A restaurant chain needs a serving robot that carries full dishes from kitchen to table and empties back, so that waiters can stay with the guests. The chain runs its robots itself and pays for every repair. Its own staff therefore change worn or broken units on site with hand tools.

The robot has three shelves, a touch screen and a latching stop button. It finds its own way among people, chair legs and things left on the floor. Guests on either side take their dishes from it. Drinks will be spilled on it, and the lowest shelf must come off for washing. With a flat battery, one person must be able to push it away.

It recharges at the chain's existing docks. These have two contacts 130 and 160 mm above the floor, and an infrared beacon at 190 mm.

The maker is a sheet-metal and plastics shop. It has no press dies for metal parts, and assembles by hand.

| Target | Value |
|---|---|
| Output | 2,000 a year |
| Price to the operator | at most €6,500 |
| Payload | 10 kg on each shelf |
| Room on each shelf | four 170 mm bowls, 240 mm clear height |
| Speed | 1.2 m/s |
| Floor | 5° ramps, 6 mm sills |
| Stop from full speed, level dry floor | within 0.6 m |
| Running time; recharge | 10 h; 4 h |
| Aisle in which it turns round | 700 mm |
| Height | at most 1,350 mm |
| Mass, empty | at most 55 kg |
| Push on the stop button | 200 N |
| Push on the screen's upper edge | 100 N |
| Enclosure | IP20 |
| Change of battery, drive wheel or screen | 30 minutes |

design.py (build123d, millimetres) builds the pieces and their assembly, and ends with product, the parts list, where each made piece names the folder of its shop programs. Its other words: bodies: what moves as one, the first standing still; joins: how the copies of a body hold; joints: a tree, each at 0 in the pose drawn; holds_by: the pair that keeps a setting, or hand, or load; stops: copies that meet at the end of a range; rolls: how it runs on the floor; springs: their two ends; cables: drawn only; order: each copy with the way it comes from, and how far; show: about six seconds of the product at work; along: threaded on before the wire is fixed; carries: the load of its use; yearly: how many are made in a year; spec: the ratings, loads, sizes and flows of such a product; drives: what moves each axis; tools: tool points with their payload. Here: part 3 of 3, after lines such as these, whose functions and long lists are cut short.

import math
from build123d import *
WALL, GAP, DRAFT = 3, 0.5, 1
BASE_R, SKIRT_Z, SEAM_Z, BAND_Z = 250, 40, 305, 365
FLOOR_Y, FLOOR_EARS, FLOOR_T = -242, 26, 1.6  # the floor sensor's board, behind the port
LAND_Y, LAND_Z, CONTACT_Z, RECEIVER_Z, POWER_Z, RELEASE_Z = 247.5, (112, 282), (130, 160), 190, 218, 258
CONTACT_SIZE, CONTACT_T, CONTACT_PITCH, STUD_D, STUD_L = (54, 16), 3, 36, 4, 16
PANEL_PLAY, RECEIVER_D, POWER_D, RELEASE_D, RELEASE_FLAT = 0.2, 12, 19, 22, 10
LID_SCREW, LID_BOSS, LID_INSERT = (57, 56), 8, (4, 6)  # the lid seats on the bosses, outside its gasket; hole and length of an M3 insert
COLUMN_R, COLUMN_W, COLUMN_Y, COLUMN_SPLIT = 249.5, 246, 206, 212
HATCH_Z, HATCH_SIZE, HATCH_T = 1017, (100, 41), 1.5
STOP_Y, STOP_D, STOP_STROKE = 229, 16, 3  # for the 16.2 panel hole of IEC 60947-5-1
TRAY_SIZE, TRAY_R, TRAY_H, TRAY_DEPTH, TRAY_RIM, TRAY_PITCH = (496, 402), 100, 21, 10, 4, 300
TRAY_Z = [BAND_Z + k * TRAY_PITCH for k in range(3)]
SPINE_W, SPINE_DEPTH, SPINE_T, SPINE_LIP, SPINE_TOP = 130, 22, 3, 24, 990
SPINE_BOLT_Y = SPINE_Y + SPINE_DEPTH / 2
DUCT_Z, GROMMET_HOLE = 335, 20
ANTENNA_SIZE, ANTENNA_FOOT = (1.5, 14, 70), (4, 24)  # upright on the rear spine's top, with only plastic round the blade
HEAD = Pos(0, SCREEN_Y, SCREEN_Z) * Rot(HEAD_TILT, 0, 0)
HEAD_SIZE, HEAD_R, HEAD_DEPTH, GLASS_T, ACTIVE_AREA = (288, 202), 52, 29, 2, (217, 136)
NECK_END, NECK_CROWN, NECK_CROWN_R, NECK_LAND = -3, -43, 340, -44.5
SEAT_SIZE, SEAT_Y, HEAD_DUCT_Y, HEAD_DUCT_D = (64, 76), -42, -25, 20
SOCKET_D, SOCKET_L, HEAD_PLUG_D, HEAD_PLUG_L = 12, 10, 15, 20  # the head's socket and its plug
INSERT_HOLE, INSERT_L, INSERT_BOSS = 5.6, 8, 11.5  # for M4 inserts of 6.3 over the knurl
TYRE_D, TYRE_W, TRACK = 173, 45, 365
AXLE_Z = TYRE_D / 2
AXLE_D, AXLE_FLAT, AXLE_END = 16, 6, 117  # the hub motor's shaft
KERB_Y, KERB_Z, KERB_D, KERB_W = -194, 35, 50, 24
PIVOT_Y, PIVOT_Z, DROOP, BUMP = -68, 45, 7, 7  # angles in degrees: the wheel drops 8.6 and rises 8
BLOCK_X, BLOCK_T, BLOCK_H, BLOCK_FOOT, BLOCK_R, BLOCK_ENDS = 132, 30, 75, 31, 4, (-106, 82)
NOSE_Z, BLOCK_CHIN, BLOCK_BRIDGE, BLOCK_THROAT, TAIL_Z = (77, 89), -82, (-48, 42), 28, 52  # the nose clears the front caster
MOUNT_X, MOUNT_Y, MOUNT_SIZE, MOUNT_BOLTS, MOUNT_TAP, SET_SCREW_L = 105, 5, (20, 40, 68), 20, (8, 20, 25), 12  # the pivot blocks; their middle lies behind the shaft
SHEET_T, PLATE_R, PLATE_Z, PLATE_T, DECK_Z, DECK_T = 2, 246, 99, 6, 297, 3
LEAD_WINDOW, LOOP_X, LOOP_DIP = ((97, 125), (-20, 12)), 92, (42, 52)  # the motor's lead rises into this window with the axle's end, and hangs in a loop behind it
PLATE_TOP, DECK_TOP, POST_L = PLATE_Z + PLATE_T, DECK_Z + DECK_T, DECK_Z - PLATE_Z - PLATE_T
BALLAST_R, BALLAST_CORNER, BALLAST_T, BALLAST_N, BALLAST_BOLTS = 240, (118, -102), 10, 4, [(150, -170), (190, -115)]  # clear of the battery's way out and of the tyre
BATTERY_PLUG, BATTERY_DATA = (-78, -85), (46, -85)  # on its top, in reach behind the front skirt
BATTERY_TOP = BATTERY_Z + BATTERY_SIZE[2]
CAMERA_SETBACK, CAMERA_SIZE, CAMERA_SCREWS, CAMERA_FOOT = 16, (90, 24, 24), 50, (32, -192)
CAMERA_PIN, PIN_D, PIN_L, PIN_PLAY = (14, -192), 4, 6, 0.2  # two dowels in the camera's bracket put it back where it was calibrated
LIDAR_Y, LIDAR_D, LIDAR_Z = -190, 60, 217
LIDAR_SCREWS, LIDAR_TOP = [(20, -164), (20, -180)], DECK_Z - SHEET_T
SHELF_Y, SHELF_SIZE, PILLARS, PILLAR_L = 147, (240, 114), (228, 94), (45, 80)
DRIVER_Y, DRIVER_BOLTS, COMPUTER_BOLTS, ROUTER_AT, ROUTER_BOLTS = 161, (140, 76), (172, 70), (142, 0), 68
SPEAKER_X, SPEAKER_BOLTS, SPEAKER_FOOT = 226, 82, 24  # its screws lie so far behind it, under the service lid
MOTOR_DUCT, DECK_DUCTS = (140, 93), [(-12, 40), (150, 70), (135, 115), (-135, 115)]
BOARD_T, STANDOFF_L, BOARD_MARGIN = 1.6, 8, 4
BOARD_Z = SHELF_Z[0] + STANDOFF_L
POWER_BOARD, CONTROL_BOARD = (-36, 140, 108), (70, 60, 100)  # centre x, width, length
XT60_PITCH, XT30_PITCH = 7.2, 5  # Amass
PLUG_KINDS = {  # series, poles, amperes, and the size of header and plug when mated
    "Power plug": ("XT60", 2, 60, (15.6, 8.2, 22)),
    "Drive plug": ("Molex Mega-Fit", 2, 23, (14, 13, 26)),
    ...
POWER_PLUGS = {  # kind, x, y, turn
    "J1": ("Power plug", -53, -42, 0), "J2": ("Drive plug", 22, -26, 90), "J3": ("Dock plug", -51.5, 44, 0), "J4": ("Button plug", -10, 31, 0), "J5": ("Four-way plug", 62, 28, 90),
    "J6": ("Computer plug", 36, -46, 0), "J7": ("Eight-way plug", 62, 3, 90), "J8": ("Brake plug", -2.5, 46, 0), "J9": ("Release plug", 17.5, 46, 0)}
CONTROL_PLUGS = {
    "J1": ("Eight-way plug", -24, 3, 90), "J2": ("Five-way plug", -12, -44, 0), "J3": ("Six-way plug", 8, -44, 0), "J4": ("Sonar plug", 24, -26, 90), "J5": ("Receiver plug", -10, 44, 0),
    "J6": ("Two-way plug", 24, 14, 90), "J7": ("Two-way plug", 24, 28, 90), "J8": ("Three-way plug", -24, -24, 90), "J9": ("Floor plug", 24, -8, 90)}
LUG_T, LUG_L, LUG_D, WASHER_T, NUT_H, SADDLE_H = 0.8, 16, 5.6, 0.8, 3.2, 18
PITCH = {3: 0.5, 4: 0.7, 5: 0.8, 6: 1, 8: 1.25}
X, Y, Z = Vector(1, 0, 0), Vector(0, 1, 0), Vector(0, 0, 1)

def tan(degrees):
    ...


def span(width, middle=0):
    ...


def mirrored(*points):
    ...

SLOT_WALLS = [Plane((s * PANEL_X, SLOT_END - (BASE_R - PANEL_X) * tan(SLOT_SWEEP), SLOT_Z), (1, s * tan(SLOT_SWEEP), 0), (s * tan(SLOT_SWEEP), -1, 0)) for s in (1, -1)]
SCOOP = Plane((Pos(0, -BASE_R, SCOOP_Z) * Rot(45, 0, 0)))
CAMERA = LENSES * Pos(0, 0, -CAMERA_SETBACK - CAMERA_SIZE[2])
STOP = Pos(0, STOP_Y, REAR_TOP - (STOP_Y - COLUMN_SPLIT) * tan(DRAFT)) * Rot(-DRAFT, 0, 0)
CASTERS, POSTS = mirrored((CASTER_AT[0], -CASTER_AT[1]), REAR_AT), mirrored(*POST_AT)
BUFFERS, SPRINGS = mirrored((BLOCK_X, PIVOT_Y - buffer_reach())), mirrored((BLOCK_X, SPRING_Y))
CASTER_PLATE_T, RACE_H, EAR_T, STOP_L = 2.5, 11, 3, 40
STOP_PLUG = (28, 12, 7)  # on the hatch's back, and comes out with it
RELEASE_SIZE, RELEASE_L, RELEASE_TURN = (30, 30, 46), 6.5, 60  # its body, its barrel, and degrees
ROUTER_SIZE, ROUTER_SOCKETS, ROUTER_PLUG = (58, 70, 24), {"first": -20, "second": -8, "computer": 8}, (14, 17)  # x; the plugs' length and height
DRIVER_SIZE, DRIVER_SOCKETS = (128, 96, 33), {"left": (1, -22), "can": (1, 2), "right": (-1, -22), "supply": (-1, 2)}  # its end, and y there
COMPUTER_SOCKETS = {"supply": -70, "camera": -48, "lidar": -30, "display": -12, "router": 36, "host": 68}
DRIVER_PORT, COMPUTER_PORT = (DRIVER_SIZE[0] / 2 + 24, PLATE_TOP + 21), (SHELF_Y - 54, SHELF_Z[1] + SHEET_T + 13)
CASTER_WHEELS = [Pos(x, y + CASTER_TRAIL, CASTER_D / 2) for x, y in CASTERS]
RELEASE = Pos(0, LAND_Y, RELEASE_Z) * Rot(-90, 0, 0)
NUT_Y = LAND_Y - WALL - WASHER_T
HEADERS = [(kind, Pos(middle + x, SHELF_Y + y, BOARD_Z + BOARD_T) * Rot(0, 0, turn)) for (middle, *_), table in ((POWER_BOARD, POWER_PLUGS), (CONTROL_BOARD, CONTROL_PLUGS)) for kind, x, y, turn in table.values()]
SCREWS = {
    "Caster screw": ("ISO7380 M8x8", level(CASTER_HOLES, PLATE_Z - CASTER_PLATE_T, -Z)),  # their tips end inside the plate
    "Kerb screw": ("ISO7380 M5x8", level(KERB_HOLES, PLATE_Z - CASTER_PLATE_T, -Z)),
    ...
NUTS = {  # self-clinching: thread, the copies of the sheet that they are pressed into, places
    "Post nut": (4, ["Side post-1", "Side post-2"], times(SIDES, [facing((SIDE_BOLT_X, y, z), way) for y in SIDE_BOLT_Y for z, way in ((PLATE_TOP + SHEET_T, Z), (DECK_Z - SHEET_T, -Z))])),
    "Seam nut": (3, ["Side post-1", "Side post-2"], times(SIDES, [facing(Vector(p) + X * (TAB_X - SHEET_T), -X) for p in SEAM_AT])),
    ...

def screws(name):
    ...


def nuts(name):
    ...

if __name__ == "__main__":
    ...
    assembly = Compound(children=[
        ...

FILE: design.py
        *screws("Hatch screw"),  # Hatch screw
        *screws("Ledge screw"),  # Ledge screw
        *screws("Carrier screw"),  # Carrier screw
        *screws("Bracket screw"),  # Bracket screw
        *screws("Head screw"),  # Head screw
        *nuts("Post nut"),  # Post nut
        *nuts("Seam nut"),  # Seam nut
        *nuts("Housing nut"),  # Housing nut
        *nuts("Shelf nut"),  # Shelf nut
        *nuts("Hanger nut"),  # Hanger nut
        *nuts("Deck nut"),  # Deck nut
        *nuts("Band nut"),  # Band nut
        *nuts("Spine nut"),  # Spine nut
        *nuts("Ledge nut"),  # Ledge nut
        *nuts("Carrier nut"),  # Carrier nut
    ])


# The product

def copies(name, first, last=None):
    return [f"{name}-{k}" for k in range(first, (last or first) + 1)]


def put(names, way=Z, travel=60):
    return {"put": [names] if isinstance(names, str) else names, "from": [round(v, 6) for v in way], "travel": travel}


def fit(name, first=1, last=None, travel=None, sideways=False):
    """The steps that drive screws or press nuts, each along its own axis; between the trays they come in sideways."""
    places, ways = (SCREWS | NUTS)[name][-1], {}
    for k in range(first, (last or len(places)) + 1):
        ways.setdefault(tuple(round(v, 6) + 0 for v in places[k - 1].z_axis.direction), []).append(f"{name}-{k}")
    if sideways:
        return [{"put": names, "path": [[35 * v for v in way], [0, 0, -25], [400, 0, 0]]} for way, names in ways.items()]
    return [put(names, way, travel or (18 if name in SCREWS else 5)) for way, names in ways.items()]


def group(name, steps, way=Z, travel=300):
    return [{"group": name, "steps": steps}, put("@" + name, way, travel)]


def made(folder, material, finish, **more):
    return {"folder": folder, "material": material, "finish": finish, **more}


def bought(name, material, finish, grams, **more):
    return {"bought": name, "material": material, "finish": finish, "grams": grams, **more}


def thread(d, start, end, male=False, pitch=None):
    return {"male": male, "d": d, "pitch": pitch or PITCH[d], "from": list(start), "to": list(end)}


def lead(d, finish, *points, first="body"):
    """A cable along straight runs between points, with a bend of over three diameters at each corner. Its first run and bend move with first."""
    p = [Vector(*q) for q in points]
    ways = [(b - a).normalized() for a, b in zip(p, p[1:])]
    marks = [(p[0], ways[0])]
    for q, a, b in zip(p[1:], ways, ways[1:]):
        back = 3.3 * d * tan(a.get_angle(b) / 2)
        marks += [(q - a * back, a), (q + b * back, b)]
    marks.append((p[-1], ways[-1]))
    marks = [m for k, m in enumerate(marks) if k in (0, len(marks) - 1) or min((m[0] - marks[k - 1][0]).length, (m[0] - p[-1]).length) > 1]
    return {"d": d, "finish": finish + " rubber", "through": [[first if k < 3 else "body", [round(v, 2) for v in q], [round(v, 4) for v in way]] for k, (q, way) in enumerate(marks)]}


def plug_height(kind):
    return PLUG_KINDS[kind][-1][2]


def plug(board_size, table, ref, rise, shift=0):
    """The top of a plug, and the point at the height rise over it."""
    kind, x, y, _ = table[ref]
    x, y = board_size[0] + x + shift, SHELF_Y + y
    return [(x, y, BOARD_Z + BOARD_T + plug_height(kind)), (x, y, rise)]


def power(*where):
    return plug(POWER_BOARD, POWER_PLUGS, *where)


def control(*where):
    return plug(CONTROL_BOARD, CONTROL_PLUGS, *where)


def driver(socket, x, shift=0):
    end, y = DRIVER_SOCKETS[socket]
    return [(end * v, DRIVER_Y + y + shift, DRIVER_PORT[1]) for v in (x, DRIVER_PORT[0])]


def computer(socket, y):
    return [(COMPUTER_SOCKETS[socket], v, COMPUTER_PORT[1]) for v in (y, COMPUTER_PORT[0])]


def router(socket, y):
    reach, z = ROUTER_PLUG
    return [(ROUTER_AT[0] + ROUTER_SOCKETS[socket], ROUTER_AT[1] + v, DECK_TOP + z) for v in (ROUTER_SIZE[1] / 2 + reach, y)]


def brake_tap(end):
    """The way from one motor's plug on the driver, under the board shelf, to its rear edge."""
    x, y = end * (DRIVER_PORT[0] - 10), DRIVER_Y + DRIVER_SOCKETS["left"][1]
    return [(x, y, DRIVER_PORT[1] + 7), (x, y, 146.5), (x, 212, 146.5), (x, 212, 200)]


def antenna(end):
    """The way through the rear spine's grommet and saddles to the foot of one antenna."""
    x, y, foot = end * 3.5, SPINE_BOLT_Y - 3, end * (SPINE_W / 2 - SPINE_T - ANTENNA_FOOT[0] / 2)
    return [(x, 195, DUCT_Z - 4), (x, y, DUCT_Z - 4), (x, y, 836), (foot, y, 860), (foot, y, SPINE_TOP - ANTENNA_FOOT[1])]


def stop_plug(end):
    """The way up the spine, clear of the antennas, to one end of the plug on the hatch."""
    return [(end * STOP_RISER, SPINE_BOLT_Y, HATCH_Z), (end * STOP_PLUG[0] / 2, COLUMN_Y + HATCH_T + 4, HATCH_Z)]


def on_head(x, y, z):
    return tuple((HEAD * Pos(x, y, z)).position)


STEEL, WHITE, PAINT = "steel DC01", "white plastic", "dark grey paint"
MOTOR = "servo hub motor 24 V, 6 N m, tyre 173 x 45, with 4096-count encoder and thermistor, IP65"
CASTER, KERB = "twin-wheel swivel caster 75 mm, soft polyurethane treads 75 Shore A, ball race, plate 90 x 66, 60 kg", "twin-wheel fixed caster 50 mm, raised, 40 kg"
RELEASER = "rotary cam switch 22 mm, 2 positions, 5 poles, 10 A"
STOPPER, SCREEN = "emergency stop switch 16 mm, latching, 2 NC, 24 V 3 A", "touch display 10.1 inch 12 V 5 W with cover glass and controller"
HANDS = ["left", "right"]
CASTER_NAMES = [f"{end} {hand} caster" for end in ("front", "rear") for hand in HANDS]
HEADER_COPIES = [f"{kind}-{[k for k, _ in HEADERS[:n]].count(kind)}" for n, (kind, _) in enumerate(HEADERS, 1)]
POWER_HEADERS, CONTROL_HEADERS = HEADER_COPIES[:len(POWER_PLUGS)], HEADER_COPIES[len(POWER_PLUGS):]
UP = HEAD.z_axis.direction
POLES = [(XT60_PITCH / 2, "red"), (-XT60_PITCH / 2, "black")]
SPINE_CORNER, STOP_RISER, PACK_X = SPINE_W / 2 - 11, 36, BATTERY_PLUG[0]
LUG_X, LUG_Y = -CONTACT_PITCH / 2 - LUG_L, NUT_Y - NUT_H - LUG_D / 2


def arm(k):
    """The steps that build the left (1) or the right (2) arm, and hang it on the shaft."""
    out = X if k == 1 else -X
    return [*group(f"{HANDS[k - 1]} arm", [put(f"Axle block-{k}"), put(f"Bush-{2 * k - 1}", X, 20), put(f"Bush-{2 * k}", -X, 20), put(f"Bump stop-{k}", Z, 80)], out, 120), put(f"End washer-{k}", out, 20)]


def clamp(k, travel):
    """The steps that stick its pads into the front (1) or the rear (2) battery clamp, and fit it."""
    inward = Y if k == 1 else -Y
    return [*group(f"clamp {k}", [put(f"Battery clamp-{k}"), put(f"Battery pad-{2 * k - 1}", -Z, 10), put(f"Battery pad-{2 * k}", inward, 10)], Z, travel), *fit("Clamp screw", 2 * k - 1, 2 * k)]


def ledge(k):
    """The steps that fit a tray's bracket: 1 and 2 on the front column, 3 and 4 on the rear one."""
    inward = Y if k < 3 else -Y
    return [{"group": f"bracket {k}", "steps": [put(f"Tray bracket-{k}"), put(copies("Spacer", 2 * k - 1, 2 * k), -inward, 15)]},
            {"put": [f"@bracket {k}"], "path": [list(inward * 20), [400, 0, 0]]}]


def upper_tray(k):
    """The steps that screw the middle (1) or the top (2) tray to its carrier on the bench, and lay it on its brackets."""
    return [{"group": f"tray {k}", "steps": [put(f"Tray carrier-{k}"), *fit("Carrier nut", 4 * k - 3, 4 * k), put(f"Tray-{k + 1}"), *fit("Tray screw", 6 * k - 5, 6 * k)]},
            {"put": [f"@tray {k}"], "path": [[0, 0, 20], [520, 0, 0]]}, *fit("Carrier screw", 4 * k - 3, 4 * k, sideways=True)]


product = {
    "name": "Restaurant delivery robot",
    "yearly": 2000,
    "pieces": {
        "Base plate": made("base_plate", "mild steel S235", PAINT),
        "Deck": made("deck", "mild steel S235", PAINT),
        "Ballast plate": made("ballast_plate", "mild steel S235", "zinc steel"),
        "Post": made("post", "aluminium 6061-T6", "aluminium"),
        "Side post": made("side_post", STEEL, PAINT),
        "Slot hanger": made("slot_hanger", STEEL, PAINT),
        "Left battery wall": made("left_wall", STEEL, PAINT),
        "Right battery wall": made("right_wall", STEEL, PAINT),
        "Battery clamp": made("battery_clamp", STEEL, PAINT),
        "Battery tray": made("battery_tray", "PC V0", "black plastic"),
        "Battery pad": made("battery_pad", "foam", "black foam"),
        "Axle block": made("axle_block", "aluminium 6061-T6", "aluminium"),
        "Axle cap": made("axle_cap", "mild steel S235", "zinc steel"),
        "Spring": made("spring", "spring steel", "blackened steel"),
        "Pivot shaft": made("pivot_shaft", "steel C45", "chrome"),
        "Pivot block": made("pivot_block", "aluminium 6061-T6", "aluminium"),
        "Board shelf": made("board_shelf", "aluminium 5052-H32", "aluminium"),
        "Computer shelf": made("computer_shelf", "aluminium 5052-H32", "aluminium"),
        "Power board": made("power_board", "FR4", "green"),
        "Control board": made("control_board", "FR4", "green"),
        "Lidar plate": made("lidar_plate", STEEL, PAINT),
        "Camera bracket": made("camera_bracket", STEEL, PAINT),
        "Front skirt": made("front_skirt", "ABS", WHITE),
        "Rear skirt": made("rear_skirt", "ABS", WHITE),
        "Seam cover": made("seam_cover", "ABS", WHITE),
        "Slot panel": made("slot_panel", "ABS", WHITE),
        "Charging contact": made("charging_contact", "brass C260", "nickel"),
        "Top band": made("top_band", "ABS", WHITE),
        "Service lid": made("service_lid", "aluminium 5052-H32", "aluminium"),
        "Lid gasket": made("lid_gasket", "foam", "black foam"),
        "Rail": made("rail", "aluminium 5052-H32", "aluminium"),
        "Spine": made("spine", "aluminium 6063-T6", "aluminium"),
        "Front shell": made("front_shell", "ABS", WHITE),
        "Front liner": made("front_liner", "ABS", "#b4b6ba plastic"),
        "Rear shell": made("rear_shell", "ABS", WHITE),
        "Rear liner": made("rear_liner", "ABS", "#b4b6ba plastic"),
        "Hatch": made("hatch", "ABS", "#b4b6ba plastic"),
        "Tray carrier": made("tray_carrier", STEEL, "black paint"),
        "Tray bracket": made("tray_bracket", STEEL, "black paint"),
        "Tray": made("tray", "PC-ABS", "#1e1e20 plastic"),
        "Head bracket": made("head_bracket", "mild steel S235", PAINT),
        "Neck": made("neck", "ABS", WHITE),
        "Head shell": made("head_shell", "PC-ABS", WHITE),
        "Hub stator": bought(MOTOR, "steel", "steel", 1800),
        "Hub rotor": bought(MOTOR, "aluminium", "#2a2a2c paint", 1350),
        "Tyre": bought(MOTOR, "rubber", "black rubber", 600),
        "Caster plate": bought(CASTER, "steel", "zinc steel", 140),
        "Caster fork": bought(CASTER, "PA6", "black plastic", 90),
        "Caster wheel": bought(CASTER, "PA6", "#2a2a2c plastic", 110),
        "Caster tread": bought(CASTER, "TPU", "#2a2a2c rubber", 35),
        "Kerb bracket": bought(KERB, "steel", "black paint", 150),
        "Kerb wheel": bought(KERB, "PA6", "#2a2a2c plastic", 55),
        "Bush": bought("flanged plain bush 16 x 18 x 12, PTFE-lined bronze", "phosphor bronze", "bronze", 7),
        "End washer": bought("washer 6.6 x 22 x 2", "steel", "zinc steel", 5),
        "Buffer": bought("rubber buffer 20 x 6 with M6 stud", "rubber", "black rubber", 7, threads=[thread(6, Z * 0, Z * PLATE_T, True)]),
        "Bump stop": bought("conical rubber buffer 20 x 15, 70 Shore A, with M6 stud", "rubber", "black rubber", 9, threads=[thread(6, Z * 0, Z * PLATE_T, True)]),
        "Battery": bought("LiFePO4 battery pack 25.6 V 25 Ah with protection board, thermistor and coulomb counter on CAN, 40 A", "PVC", "#1f8fd0 plastic", 6500),
        "Servo driver": bought("two-channel servo driver 24 V, 15 A a channel, 30 A peak, CAN, quick-stop input", "aluminium", "black paint", 450),
        "Computer": bought("fanless computer, six ARM cores, 12 V 15 W", "aluminium", "aluminium", 600),
        "Router": bought("Wi-Fi and 4G router 5 V 3 W with two SMA sockets", "ABS", "black plastic", 120),
        "Antenna": bought("self-adhesive blade antenna, 4G and Wi-Fi, with lead and SMA plug", "ABS", "black plastic", 4),
        "Speaker": bought("boxed speaker 4 ohm 3 W", "ABS", "black plastic", 95),
        "Lidar": bought("2D lidar 905 nm, 25 m, 12 V 3 W", "PC", "black plastic", 220, threads=[thread(3, (x, y - LIDAR_Y, LIDAR_TOP), (x, y - LIDAR_Y, LIDAR_TOP - 7)) for x, y in mirrored(*LIDAR_SCREWS)]),
        "Depth camera": bought("depth camera USB 5 V 2 W", "aluminium", "black paint", 75, threads=[thread(3, (x, 0, 0), (x, 0, 6)) for x in span(CAMERA_SCREWS)]),
        "Sonar": bought("twin ultrasonic sensor 5 V", "ABS", "#8e9094 plastic", 25),
        "Floor sensor": bought("time-of-flight sensor 8 x 8 zones, 60 degrees, 4 m, 5 V, serial", "FR4", "black plastic", 3),
        "Dock receiver": bought("infrared dock receiver 5 V, M12", "PC", "black plastic", 8, threads=[thread(RECEIVER_D, Z * 0, Z * -24, True, 1)]),
        "Receiver nut": bought("panel nut M12 x 1", "brass", "nickel", 2, threads=[thread(RECEIVER_D, Z * 0, Z * 3, pitch=1)]),
        "Power button": bought("latching push switch 19 mm, 24 V 5 A", "stainless steel", "stainless steel", 22, threads=[thread(POWER_D, Z * 0, Z * -30, True, 1)]),
        "Button nut": bought("panel nut M19 x 1", "brass", "nickel", 3, threads=[thread(POWER_D, Z * 0, Z * 3, pitch=1)]),
        "Release switch": bought(RELEASER, "PA6", "black plastic", 60, threads=[thread(RELEASE_D, Z * -WALL, Z * (RELEASE_L - WALL), True, 1)]),
        "Release knob": bought(RELEASER, "PA6", "black plastic", 3),
        "Release nut": bought("panel nut M22 x 1", "brass", "nickel", 5, threads=[thread(RELEASE_D, Z * 0, Z * 3, pitch=1)]),
        "Stop switch": bought(STOPPER, "PA6", "black plastic", 35, threads=[thread(STOP_D, Z * 0, Z * -STOP_L, True, 1)]),
        "Stop knob": bought(STOPPER, "PC", "#c8202a plastic", 10),
        "Stop nut": bought("panel nut M16 x 1", "PA6", "black plastic", 2, threads=[thread(STOP_D, Z * 0, Z * 4, pitch=1)]),
        "Stop plug": bought("keyed in-line plug and socket, 4 poles, 3 A, with self-adhesive base", "PA6", WHITE, 3),
        "Ramp label": bought("self-adhesive label 50 x 18, printed: On a ramp, hold the robot and wheel it off", "PC", "yellow plastic", 0.3),
        "Head socket": bought("keyed panel socket M12 with short plug, 12 poles", "brass", "nickel", 18, threads=[thread(SOCKET_D, Z * 0, Z * -SOCKET_L, True, 1)]),
        "Socket nut": bought("panel nut M12 x 1", "brass", "nickel", 2, threads=[thread(SOCKET_D, Z * 0, Z * 3, pitch=1)]),
        "Touch glass": bought(SCREEN, "glass", "#050505 plastic", 280),
        "Display": bought(SCREEN, "glass", "#16181c plastic", 330),
        **{kind: bought(f"{series} header with plug, {poles} poles, {amps} A", "PA6", "yellow plastic" if series.startswith("XT") else WHITE, round(math.prod(size) / 500, 1))
           for kind, (series, poles, amps, size) in PLUG_KINDS.items()},
        "Plate grommet": bought("rubber grommet 20 x 6", "rubber", "black rubber", 3),
        "Cable saddle": bought("self-adhesive cable saddle 10 x 15", "PA6", WHITE, 1),
        "Ring terminal": bought("crimp ring terminal M4, 2.5 mm2", "copper", "tin", 1),
        "Spacer": bought("press-in steel spacer 5.5 x 10 x 7, knurled shank 8", "steel", "zinc steel", 3.6),
        "Peg grommet": bought("rubber grommet 7 x 2, bore 3.5", "rubber", "black rubber", 0.3),
        "Grommet": bought("rubber grommet 20 x 3", "rubber", "black rubber", 2),
        **{f"{word} pillar": bought(f"hexagon spacer M4 x {n}, male and female", "brass", "brass", round(n / 3), threads=[thread(4, Z * 0, Z * -8, True), thread(4, Z * n, Z * (n - 10))]) for word, n in zip(("Short", "Long"), PILLAR_L)},
        "Standoff": {"bought": "STANDOFF M3x8"},
        "Contact stud": {"bought": f"STUD M{STUD_D}x{STUD_L}", "material": "phosphor bronze", "finish": "nickel"},
        "Contact washer": {"bought": "ISO7089 M4"},
        "Insert": bought("heat-set insert M4 x 8, knurl 6.3, for a hole of 5.6", "brass", "brass", 1, threads=[thread(4, Z * 0, Z * -INSERT_L)]),
        "Lid insert": {"bought": f"INSERT M3x{LID_INSERT[1]}"},
        "Set screw": {"bought": f"ISO4026 M6x{SET_SCREW_L}"},
        "Camera pin": {"bought": f"ISO2338 {PIN_D}x{PIN_L}"},
        "Contact nut": {"bought": "ISO4032 M4"},
        **{name: {"bought": kind, "finish": "blackened steel"} for name, (kind, _) in SCREWS.items()},
        **{name: {"bought": f"CLINCH M{d}"} for name, (d, *_) in NUTS.items()},
    },
    "bodies": {
        "body": ["Base plate-1"],
        **{f"{hand} carrier": [*(f"{name}-{k}" for name in ("Axle block", "Axle cap", "Bump stop", "Hub stator")),
                               *(copy for name, n in (("Bush", 2), ("Cap screw", 4)) for copy in copies(name, n * (k - 1) + 1, n * k))] for k, hand in enumerate(HANDS, 1)},
        **{f"{hand} wheel": [f"Hub rotor-{k}", f"Tyre-{k}"] for k, hand in enumerate(HANDS, 1)},
        **{name: [f"Caster fork-{k}"] for k, name in enumerate(CASTER_NAMES, 1)},
        **{name + " wheel": [f"Caster wheel-{k}", *copies("Caster tread", 2 * k - 1, 2 * k)] for k, name in enumerate(CASTER_NAMES, 1)},
        "kerb wheel": ["Kerb wheel-1"],
        "stop knob": ["Stop knob-1"],
        "release knob": ["Release knob-1"],
    },
    "joins": [
        # The self-clinching nuts are pressed in before their sheets are coated; the order puts them in later
        *[[f"{name}-{k + 1}", sheets[k * len(sheets) // len(places)], "press"] for name, (_, sheets, places) in NUTS.items() for k in range(len(places))],
        *[[name, "Board shelf-1", "press"] for name in copies("Standoff", 1, 8)],
        *[[f"Bush-{k}", f"Axle block-{(k + 1) // 2}", "press"] for k in range(1, 5)],
        *[[f"Seam cover-{(k + 1) // 2}", f"Peg grommet-{k}", "press"] for k in range(1, 5)],
        # Only the headers are soldered; each is drawn as one with the plug of its lead, which pulls out
        *[[name, "Power board-1", "solder"] for name in POWER_HEADERS],
        *[[name, "Control board-1", "solder"] for name in CONTROL_HEADERS],
        *[[f"Spacer-{k}", f"Tray bracket-{(k + 1) // 2}", "press"] for k in range(1, 9)],
        *[[name, "Camera bracket-1", "press"] for name in copies("Camera pin", 1, 2)],
        # The studs are clinched into the contacts, and each lug lies between two nuts: no contact's pressure passes through the skirt
        *[[f"Contact stud-{k}", f"Charging contact-{(k + 1) // 2}", "press"] for k in range(1, 5)],
        *[[name, "Head shell-1", "press"] for name in copies("Insert", 1, 4)],  # melted in with a hot tip
        *[[name, "Top band-1", "press"] for name in copies("Lid insert", 1, 8)],
        ["Battery tray-1", "Base plate-1", "glue"],  # self-adhesive, as are the pads, gaskets, antennas and saddles
        *[[f"Battery pad-{k}", f"Battery clamp-{(k + 1) // 2}", "glue"] for k in range(1, 5)],
        *[[name, "Top band-1", "glue"] for name in copies("Lid gasket", 1, 2)],
        *[[name, "Spine-2", "glue"] for name in copies("Antenna", 1, 2)],
        *[[f"Cable saddle-{k}", on, "glue"] for k, on in enumerate(["Spine-1"] * 2 + ["Spine-2"] * 2 + ["Deck-1", "Right battery wall-1", "Left battery wall-1"], 1)],
        ["Stop plug-1", "Hatch-1", "glue"],
        ["Ramp label-1", "Rear shell-1", "glue"],
        ["Tray-1", "Top band-1", "rests"],
        ["Touch glass-1", "Head shell-1", "glue"],  # with an elastic adhesive; the head is unplugged at its seat and changed as a whole
    ],
    "joints": [
        # An arm turns only where the floor is uneven; above 0 its drive wheel is up. The two halves of a caster's wheel turn separately, and are drawn as one
        *[{"name": f"{hand} suspension", "type": "hinge", "on": "body", "moves": f"{hand} carrier", "at": [s * BLOCK_X, PIVOT_Y, PIVOT_Z], "axis": [1, 0, 0], "range": [-DROOP, BUMP]} for s, hand in zip((1, -1), HANDS)],
        *[{"name": f"{hand} wheel", "type": "hinge", "on": f"{hand} carrier", "moves": f"{hand} wheel", "at": [s * TRACK / 2, 0, AXLE_Z], "axis": [1, 0, 0]} for s, hand in zip((1, -1), HANDS)],
        *[{"name": name, "type": "hinge", "on": "body", "moves": name, "at": [x, y, PLATE_Z - RACE_H], "axis": [0, 0, 1]} for name, (x, y) in zip(CASTER_NAMES, CASTERS)],
        *[{"name": name + " wheel", "type": "hinge", "on": name, "moves": name + " wheel", "at": list(at.position), "axis": [1, 0, 0]} for name, at in zip(CASTER_NAMES, CASTER_WHEELS)],
        {"name": "kerb wheel", "type": "hinge", "on": "body", "moves": "kerb wheel", "at": [0, KERB_Y, KERB_Z], "axis": [1, 0, 0]},
        {"name": "stop", "type": "slide", "on": "body", "moves": "stop knob", "at": list(STOP.position), "axis": list(-STOP.z_axis.direction), "range": [0, STOP_STROKE], "holds_by": ["Stop knob-1", "Stop switch-1"]},
        {"name": "release", "type": "hinge", "on": "body", "moves": "release knob", "at": list(RELEASE.position), "axis": [0, -1, 0], "range": [0, RELEASE_TURN], "holds_by": ["Release knob-1", "Release switch-1"]},
    ],
    "stops": [stop for k, hand in enumerate(HANDS, 1) for stop in (
        {"joint": f"{hand} suspension", "at": BUMP, "between": [f"Bump stop-{k}", f"Bump stop-{k + 2}"]},
        {"joint": f"{hand} suspension", "at": -DROOP, "between": [f"Axle block-{k}", f"Buffer-{k}"]})],
    "springs": [{"copy": f"Spring-{k}", "from": [f"{hand} carrier", [*at, TAIL_Z]], "to": ["body", [*at, PLATE_Z]]} for k, (hand, at) in enumerate(zip(HANDS, SPRINGS), 1)],
    # Direct drive: 160 rpm rated; 132 rpm give 1.2 m/s. Loaded, 5 degrees uphill and speeding up at 0.5 m/s2 take 5.8 N m a wheel;
    # the driver's ramp allows no faster start, and the peak torque is for sills. The driver brakes and holds; its quick stop is set to 1.5 m/s2.
    # Once the drive rail is cut, K3 and K4 short the motors' windings: the robot stands on the level, and creeps down 5 degrees at 0.12 m/s
    # when loaded. As on other robots of this kind there is no friction brake, so that it can be pushed with a flat battery.
    "drives": [{"joint": f"{hand} wheel", "by": [f"Hub stator-{k}", f"Hub rotor-{k}"], "rated": 6, "peak": 18, "speed": 960, "brake": False} for k, hand in enumerate(HANDS, 1)],

    "rolls": {"along": [0, -1, 0], "wheels": [[f"{hand} wheel", f"Tyre-{k}"] for k, hand in enumerate(HANDS, 1)] + [[name + " wheel", *copies("Caster tread", 2 * k - 1, 2 * k)] for k, name in enumerate(CASTER_NAMES, 1)]},
    "tools": [{"on": f"Tray-{k}", "at": [0, 0, z + TRAY_H - TRAY_DEPTH], "payload_kg": 10} for k, z in enumerate(TRAY_Z, 1)],
    "carries": [{"on": [name], "newtons": 100} for name in copies("Tray", 1, 3)],
    # Supply: 25.6 V, 25 A peak, from the battery's plug through J1 and fuse F1 (30 A) of the power board, on two cores of 4 mm2.
    #   The pack reports its charge, current and temperature over CAN (J8 of the control board).
    #   Drive rail 25.6 V, 20 A peak: relays K2 and K1 in series, J2, servo driver, and one cable to each hub motor (phases 18 A peak, encoder, thermistor).
    #   Logic rail 25.6 V, 2 A: fuse F3 and the power button (J4). It feeds 12 V, 3 A (U1, J6: computer, and from its sockets display,
    #   lidar, depth camera and router) and 5 V, 1.5 A (U2, J7: control board, and from its plugs sonar, floor sensor, dock receiver and speakers).
    #   Charge rail 29.6 V, 8 A: the two contacts, J3, fuse F2 and diodes D5 to D7, which keep the contacts dead off the dock.
    # At a start K1 closes first, on 1.2 A through R8; K2 bridges R8 once the driver's capacitors are full. The control board reads the
    # drive rail at each step, and so finds a relay that has stuck.
    # The stop button (J5) has two closed contacts. One is wired to the driver's quick-stop input, in the CAN lead, and brakes at once
    # without the control board; the other feeds the relays' coils. After one second the control board switches the driver's bridges off
    # and then drops the relays; without it they drop after about two. The relays close again only when the control board asks.
    # Brake: each motor's plug has a tap of its three phases (J8). K3 and K4 pull in and drop with K1, and short them at rest.
    # The release switch on the back (J9) opens both shorts, and with its fifth pole the coils' feed: the robot then rolls freely, and can't drive.
    # The leads of the skirts, the hatch, the head, the router and the speakers lie in loops, long enough to plug them in with the part held off.
    # The leads to motors, sensors, speakers, switches and computer are sheathed, with several cores; each is drawn as one
    "cables": [
        *[lead(7, "black", (s * AXLE_END, 0, AXLE_Z), (s * LOOP_X, 0, AXLE_Z), (s * LOOP_X, *LOOP_DIP), (s * LOOP_X, MOTOR_DUCT[1], 74), *[(s * MOTOR_DUCT[0], MOTOR_DUCT[1], z) for z in (74, DRIVER_PORT[1])], *driver(hand, MOTOR_DUCT[0]), first=f"{hand} carrier")
          for s, hand in zip((1, -1), HANDS)],
        lead(4, "blue", *brake_tap(1), (-14, 212, 200), *power("J8", 200, 4)[::-1]),
        lead(4, "blue", *brake_tap(-1), *power("J8", 200, -4)[::-1]),
        lead(7, "grey", *power("J9", 200), (-18.5, 214, 221), (-9, 214, RELEASE_Z - RELEASE_SIZE[1] / 2)),
        *[lead(4.5, colour, *[(PACK_X + k, y, z) for y, z in ((BATTERY_PLUG[1], BATTERY_TOP + plug_height("Power plug")), (BATTERY_PLUG[1], 246), (-58, 246), (-20, 220), (45, 220))], *power("J1", 220, k)[::-1]) for k, colour in POLES],
        lead(3, "yellow", (*BATTERY_DATA, BATTERY_TOP + plug_height("Three-way plug")), (*BATTERY_DATA, 227), *control("J8", 227)[::-1]),
        *[lead(4.5, colour, *power("J2", 202, -k), (-14 - k, 163 - k, 202), (-132, 163 - k, 202), *driver("supply", 132, -k)) for k, colour in POLES],
        lead(4, "red", *power("J6", 220), (0, 45, 220), *computer("supply", 45)),
        lead(3, "grey", *power("J7", 182), *control("J1", 182)[::-1]),
        lead(3, "yellow", *control("J2", 184), (84, 112, 184), (130, 112, 184), (130, 163, 160), *driver("can", 130)),
        lead(4, "grey", *control("J3", 220), (68, 45, 220), *computer("host", 45)),
        lead(3, "grey", *control("J4", 216), (82, 70, 216), (82, -100, 216), (82, -100, 242), (82, 20, 242), (82, 20, 268), (55, -150, 268), (55, -231, 268), (21.5, -231, 268)),
        lead(3, "grey", *control("J9", 192), *[(104, y, z) for y, z in ((118, 192), (-120, 192), (-120, 171), (0, 171), (0, 150), (-185, 156))], (40, FLOOR_Y + 5, 156), (5, FLOOR_Y + 5, 156)),
        *[lead(1.5, colour, *control("J5", RECEIVER_Z + k, k), *[(x, y, RECEIVER_Z + k) for x, y in ((60 + k, 170), (80, 170), (80, 132), (0, 132), (0, LAND_Y - 24))]) for k, colour in ((-2.5, "red"), (0, "white"), (2.5, "black"))],
        lead(3, "grey", *power("J4", 226), (98, 188, 226), (98, 165, 226), (0, 165, POWER_Z - 6), (0, 200, POWER_Z), (0, LAND_Y - 30, POWER_Z)),
        lead(3, "blue", *control("J6", 196), (138, 112, 196), (138, 112, 330), (185, 0, 330), (SPEAKER_X - 16, 0, 330)),
        lead(3, "blue", *control("J7", 206), (132, 118, 206), (132, 118, 333), (-160, 118, 333), (-170, 0, 333), (16 - SPEAKER_X, 0, 333)),
        lead(4, "red", (LUG_X, LUG_Y, CONTACT_Z[1]), (-56, 236, CONTACT_Z[1]), (-56, 232, 270), (-85, 218, 270), (-85, 218, 208), *power("J3", 208, XT30_PITCH / 2)[::-1]),
        lead(4, "black", (LUG_X, LUG_Y, CONTACT_Z[0]), (-48, LUG_Y, CONTACT_Z[0]), (-48, 218, 160), (-48, 218, 286), (-90, 218, 286), (-90, 218, 208), *power("J3", 208, -XT30_PITCH / 2)[::-1]),
        lead(4, "black", *power("J5", 218), (-135, 115, 218), (-135, 115, 326), (-25, 115, 326), (0, 160, DUCT_Z), (0, STOP_Y, DUCT_Z), (0, STOP_Y, 925), (27, STOP_Y, 925), (27, STOP_Y, 868),
             *[(SPINE_CORNER, SPINE_BOLT_Y + 2, z) for z in (868, 935)], (STOP_RISER, SPINE_BOLT_Y, 965), *stop_plug(1)),
        lead(4, "black", tuple((STOP * Pos(0, 0, -STOP_L)).position), (0, STOP_Y - 1, 950), (-STOP_RISER, SPINE_BOLT_Y, 950), *stop_plug(-1)),
        lead(5, "black", (0, LIDAR_Y + 45, 285), (0, -80, 285), *computer("lidar", 20)),
        lead(4, "black", (-45, *tuple((CAMERA * Pos(0, 0, 12)).position)[1:]), (-68, -224, 169), (-104, -185, 169), (-104, -25, 169), (-104, -25, COMPUTER_PORT[1]), *computer("camera", -25)),
        lead(5, "blue", *router("computer", DECK_DUCTS[1][1]), (*DECK_DUCTS[1], 282), (100, 55, 282), (36, 55, 282), *computer("router", 55)),
        lead(2.5, "black", *router("first", 62), (88, 72, 322), (88, 111, 327), (40, 111, 327), (-3.5, 180, 327), *antenna(-1)),
        lead(2.5, "black", *router("second", 64), (94, 76, 322), (94, 115, 326), (46, 115, 326), (3.5, 180, 327), *antenna(1)),
        lead(3, "black", on_head(30, -30, -14), on_head(30, -55, -14), on_head(0, -55, -24), on_head(0, HEAD_DUCT_Y, -24), on_head(0, HEAD_DUCT_Y, NECK_LAND + SOCKET_L)),
        lead(5, "black", on_head(0, HEAD_DUCT_Y, NECK_LAND - HEAD_PLUG_L), on_head(0, HEAD_DUCT_Y, -81), on_head(90, HEAD_DUCT_Y, -78), on_head(90, -64, -76), on_head(45, -75, -72),
             (45, -SPINE_BOLT_Y, 1000), (45, -SPINE_BOLT_Y, 900), (0, -STOP_Y, 860), (0, -STOP_Y, DUCT_Z), (0, -120, DUCT_Z), (*DECK_DUCTS[0], DUCT_Z), *computer("display", DECK_DUCTS[0][1])),
    ],
    "order": [
        put("Base plate-1"), put(copies("Plate grommet", 1, 2), Z, 20), put([*copies("Buffer", 1, 2), *copies("Bump stop", 3, 4)], -Z, 20),
        put(copies("Post", 1, 4)), *fit("Foot screw"), put("Battery tray-1"), *clamp(2, 60),
        *group("left wall", [put("Left battery wall-1"), *fit("Housing nut", 1, 2)], X, 40), *group("right wall", [put("Right battery wall-1"), *fit("Housing nut", 3, 4)], -X, 40), *fit("Plate screw"),
        *group("running gear", [put("Pivot shaft-1"), put("Pivot block-1", X, 80), put("Pivot block-2", -X, 80), *arm(1), *arm(2), *fit("End screw"), put(copies("Spring", 1, 2), Z, 80)], -Z, 150),
        *fit("Pivot screw", travel=30), put(copies("Set screw", 1, 2), Y, 20),
        *[put([f"{n}-{k}" for n in ("Hub stator", "Hub rotor", "Tyre")], -Z, 200) for k in (1, 2)], put(copies("Axle cap", 1, 2), -Z, 90), *fit("Cap screw", travel=90),
        *[put([*(f"Caster {n}-{k}" for n in ("plate", "fork", "wheel")), *copies("Caster tread", 2 * k - 1, 2 * k)], -Z) for k in range(1, 5)],
        put(["Kerb bracket-1", "Kerb wheel-1"], -Z), *fit("Caster screw", travel=110), *fit("Kerb screw", travel=110),
        *[put([f"Ballast plate-{k}", f"Ballast plate-{k + BALLAST_N}"]) for k in range(1, BALLAST_N + 1)], *fit("Ballast screw", travel=60),
        put("Cable saddle-6", -X, 20), put("Cable saddle-7", X, 20),
        *[step for k, out in ((1, X), (2, -X)) for step in group(f"side post {k}", [
            put(f"Side post-{k}"), *fit("Post nut", 4 * k - 3, 4 * k), *fit("Seam nut", 4 * k - 3, 4 * k), put(copies("Peg grommet", 2 * k - 1, 2 * k), out, 20)])],
        *fit("Under screw"), put("Servo driver-1"), *fit("Driver screw"), put(copies("Short pillar", 1, 4)),
        *group("board shelf", [put("Board shelf-1"), put(copies("Standoff", 1, 8), -Z, 15)]), put(copies("Long pillar", 1, 4)),
        *group("power board", [put("Power board-1"), put(POWER_HEADERS)]), *group("control board", [put("Control board-1"), put(CONTROL_HEADERS)]), *fit("Board screw"),
        *group("computer shelf", [put("Computer shelf-1"), *fit("Shelf nut")]), *fit("Shelf screw"), put("Computer-1"), *fit("Computer screw"),
        put("Battery-1", -Y, 320), *clamp(1, 120),
        *group("camera", [put("Camera bracket-1"), put(copies("Camera pin", 1, 2), -Z, 10), put("Depth camera-1", SCOOP.z_dir), *fit("Camera screw")], Z, 100), *fit("Camera foot screw"),
        *group("deck", [
            put("Deck-1"), *fit("Deck nut"), *fit("Band nut"), put(copies("Grommet", 1, 4), Z, 20), put("Cable saddle-5", -Z, 20),
            *group("lidar", [put("Lidar-1"), put("Lidar plate-1"), *fit("Lidar screw")], -Z, 100),
            *[step for k in (1, 2) for step in group(f"hanger {k}", [put(f"Slot hanger-{k}"), *fit("Hanger nut", 2 * k - 1, 2 * k)], -Z, 100)], *fit("Hanger screw")]),
        *fit("Top screw"), *fit("Side screw"),
        *[step for k, out in ((1, X), (2, -X)) for step in group(f"rail {k}", [put(f"Rail-{k}"), put(f"Grommet-{6 + k}", out, 20)])], *fit("Rail screw"),
        *[step for k, out in ((1, -Y), (2, Y)) for step in group(f"spine {k}", [
            put(f"Spine-{k}"), *fit("Spine nut", 4 * k - 3, 4 * k), *fit("Ledge nut", 4 * k - 3, 4 * k), put([f"Grommet-{4 + k}", *copies("Cable saddle", 2 * k - 1, 2 * k)], out, 40)])],
        *fit("Column screw"), put("Antenna-1", -X, 40), put("Antenna-2", X, 40),
        *group("front skirt", [put("Front skirt-1"), put(["Sonar-1", "Floor sensor-1"], Y), *fit("Sonar screw"), *fit("Sensor screw")], -Y),
        *group("rear skirt", [
            put("Rear skirt-1"), *[step for k in (1, 2) for step in group(f"contact {k}", [put(f"Charging contact-{k}"), put(copies("Contact stud", 2 * k - 1, 2 * k), Y, 25)], Y, 25)],
            *[put(names, -Y, 20) for names in (copies("Contact washer", 1, 4), copies("Contact nut", 1, 4), copies("Ring terminal", 1, 2), copies("Contact nut", 5, 6))],
            put(["Dock receiver-1", "Power button-1"], Y), put(["Receiver nut-1", "Button nut-1"], -Y), put(["Release switch-1", "Release knob-1"], -Y), put("Release nut-1", Y)], Y),
        *fit("Seam screw"), put("Seam cover-1", X), put("Seam cover-2", -X),
        *[put(f"Slot panel-{k}", wall.z_dir) for k, wall in enumerate(SLOT_WALLS, 1)], *fit("Panel screw"),
        *group("top band", [put("Top band-1"), put(copies("Lid insert", 1, 8), Z, 15), put(copies("Lid gasket", 1, 2), Z, 15)], Z, 760), *fit("Band screw"),
        *group("front column", [put("Front shell-1"), put("Front liner-1", Y), *fit("Shell screw", 1, 6)], Z, 660),
        *group("rear column", [
            put("Rear shell-1"), put(["Stop switch-1", "Stop knob-1"], STOP.z_axis.direction), put("Stop nut-1", -STOP.z_axis.direction), put("Ramp label-1", STOP.z_axis.direction, 20), put("Rear liner-1", -Y), *fit("Shell screw", 7)], Z, 660),
        *group("hatch", [put("Hatch-1"), put("Stop plug-1", Y, 20)], -Y, 60), *fit("Hatch screw"),
        put("Head bracket-1", Z, 160), *fit("Bracket screw"), put("Neck-1", HEAD.y_axis.direction, 120),
        *group("head", [put("Head shell-1"), put([*copies("Insert", 1, 4), "Head socket-1"], -UP, 15), put("Socket nut-1", UP, 40), put(["Touch glass-1", "Display-1"], UP)], UP, 60), *fit("Head screw", travel=70),
        *[step for k in range(1, 5) for step in ledge(k)], *fit("Ledge screw", sideways=True), *upper_tray(2), *upper_tray(1),
        *[{"put": [f"Speaker-{k}"], "path": [[-34 * s, 0, 0], [0, 0, 100], [200 * s, 0, 0]]} for k, s in ((1, 1), (2, -1))], {"put": ["Router-1"], "path": [[0, 0, 100], [200, 0, 0]]}, *fit("Unit screw", travel=80),
        put(copies("Service lid", 1, 2), Z, 30), *fit("Lid screw"), {"put": ["Tray-1"], "path": [[0, 0, 10], [520, 0, 0]]},
    ],
    "show": [
        {"light": True, "seconds": 0.5},
        {"move": {"roll": 900}, "seconds": 2},
        {"move": {"stop": STOP_STROKE}, "seconds": 0.4},
        {"move": {"stop": 0}, "seconds": 0.4},
        {"move": {name: 180 for name in CASTER_NAMES}, "seconds": 0.8},
        {"move": {"roll": 0}, "seconds": 2},
    ],
    "spec": {"size": [2 * BASE_R, None, None], "grams": 54800, "volts": 25.6, "watts": 64, "run_hours": 10, "ip": 20, "loads": [
        {"on": "Stop knob-1", "newtons": 200, "way": [0, 0, -1], "at": list((STOP * Pos(0, 0, 19)).position)},
        {"on": "Touch glass-1", "newtons": 100, "way": list(-UP), "at": list(on_head(0, HEAD_SIZE[1] / 2 - 10, 0))}]},
}
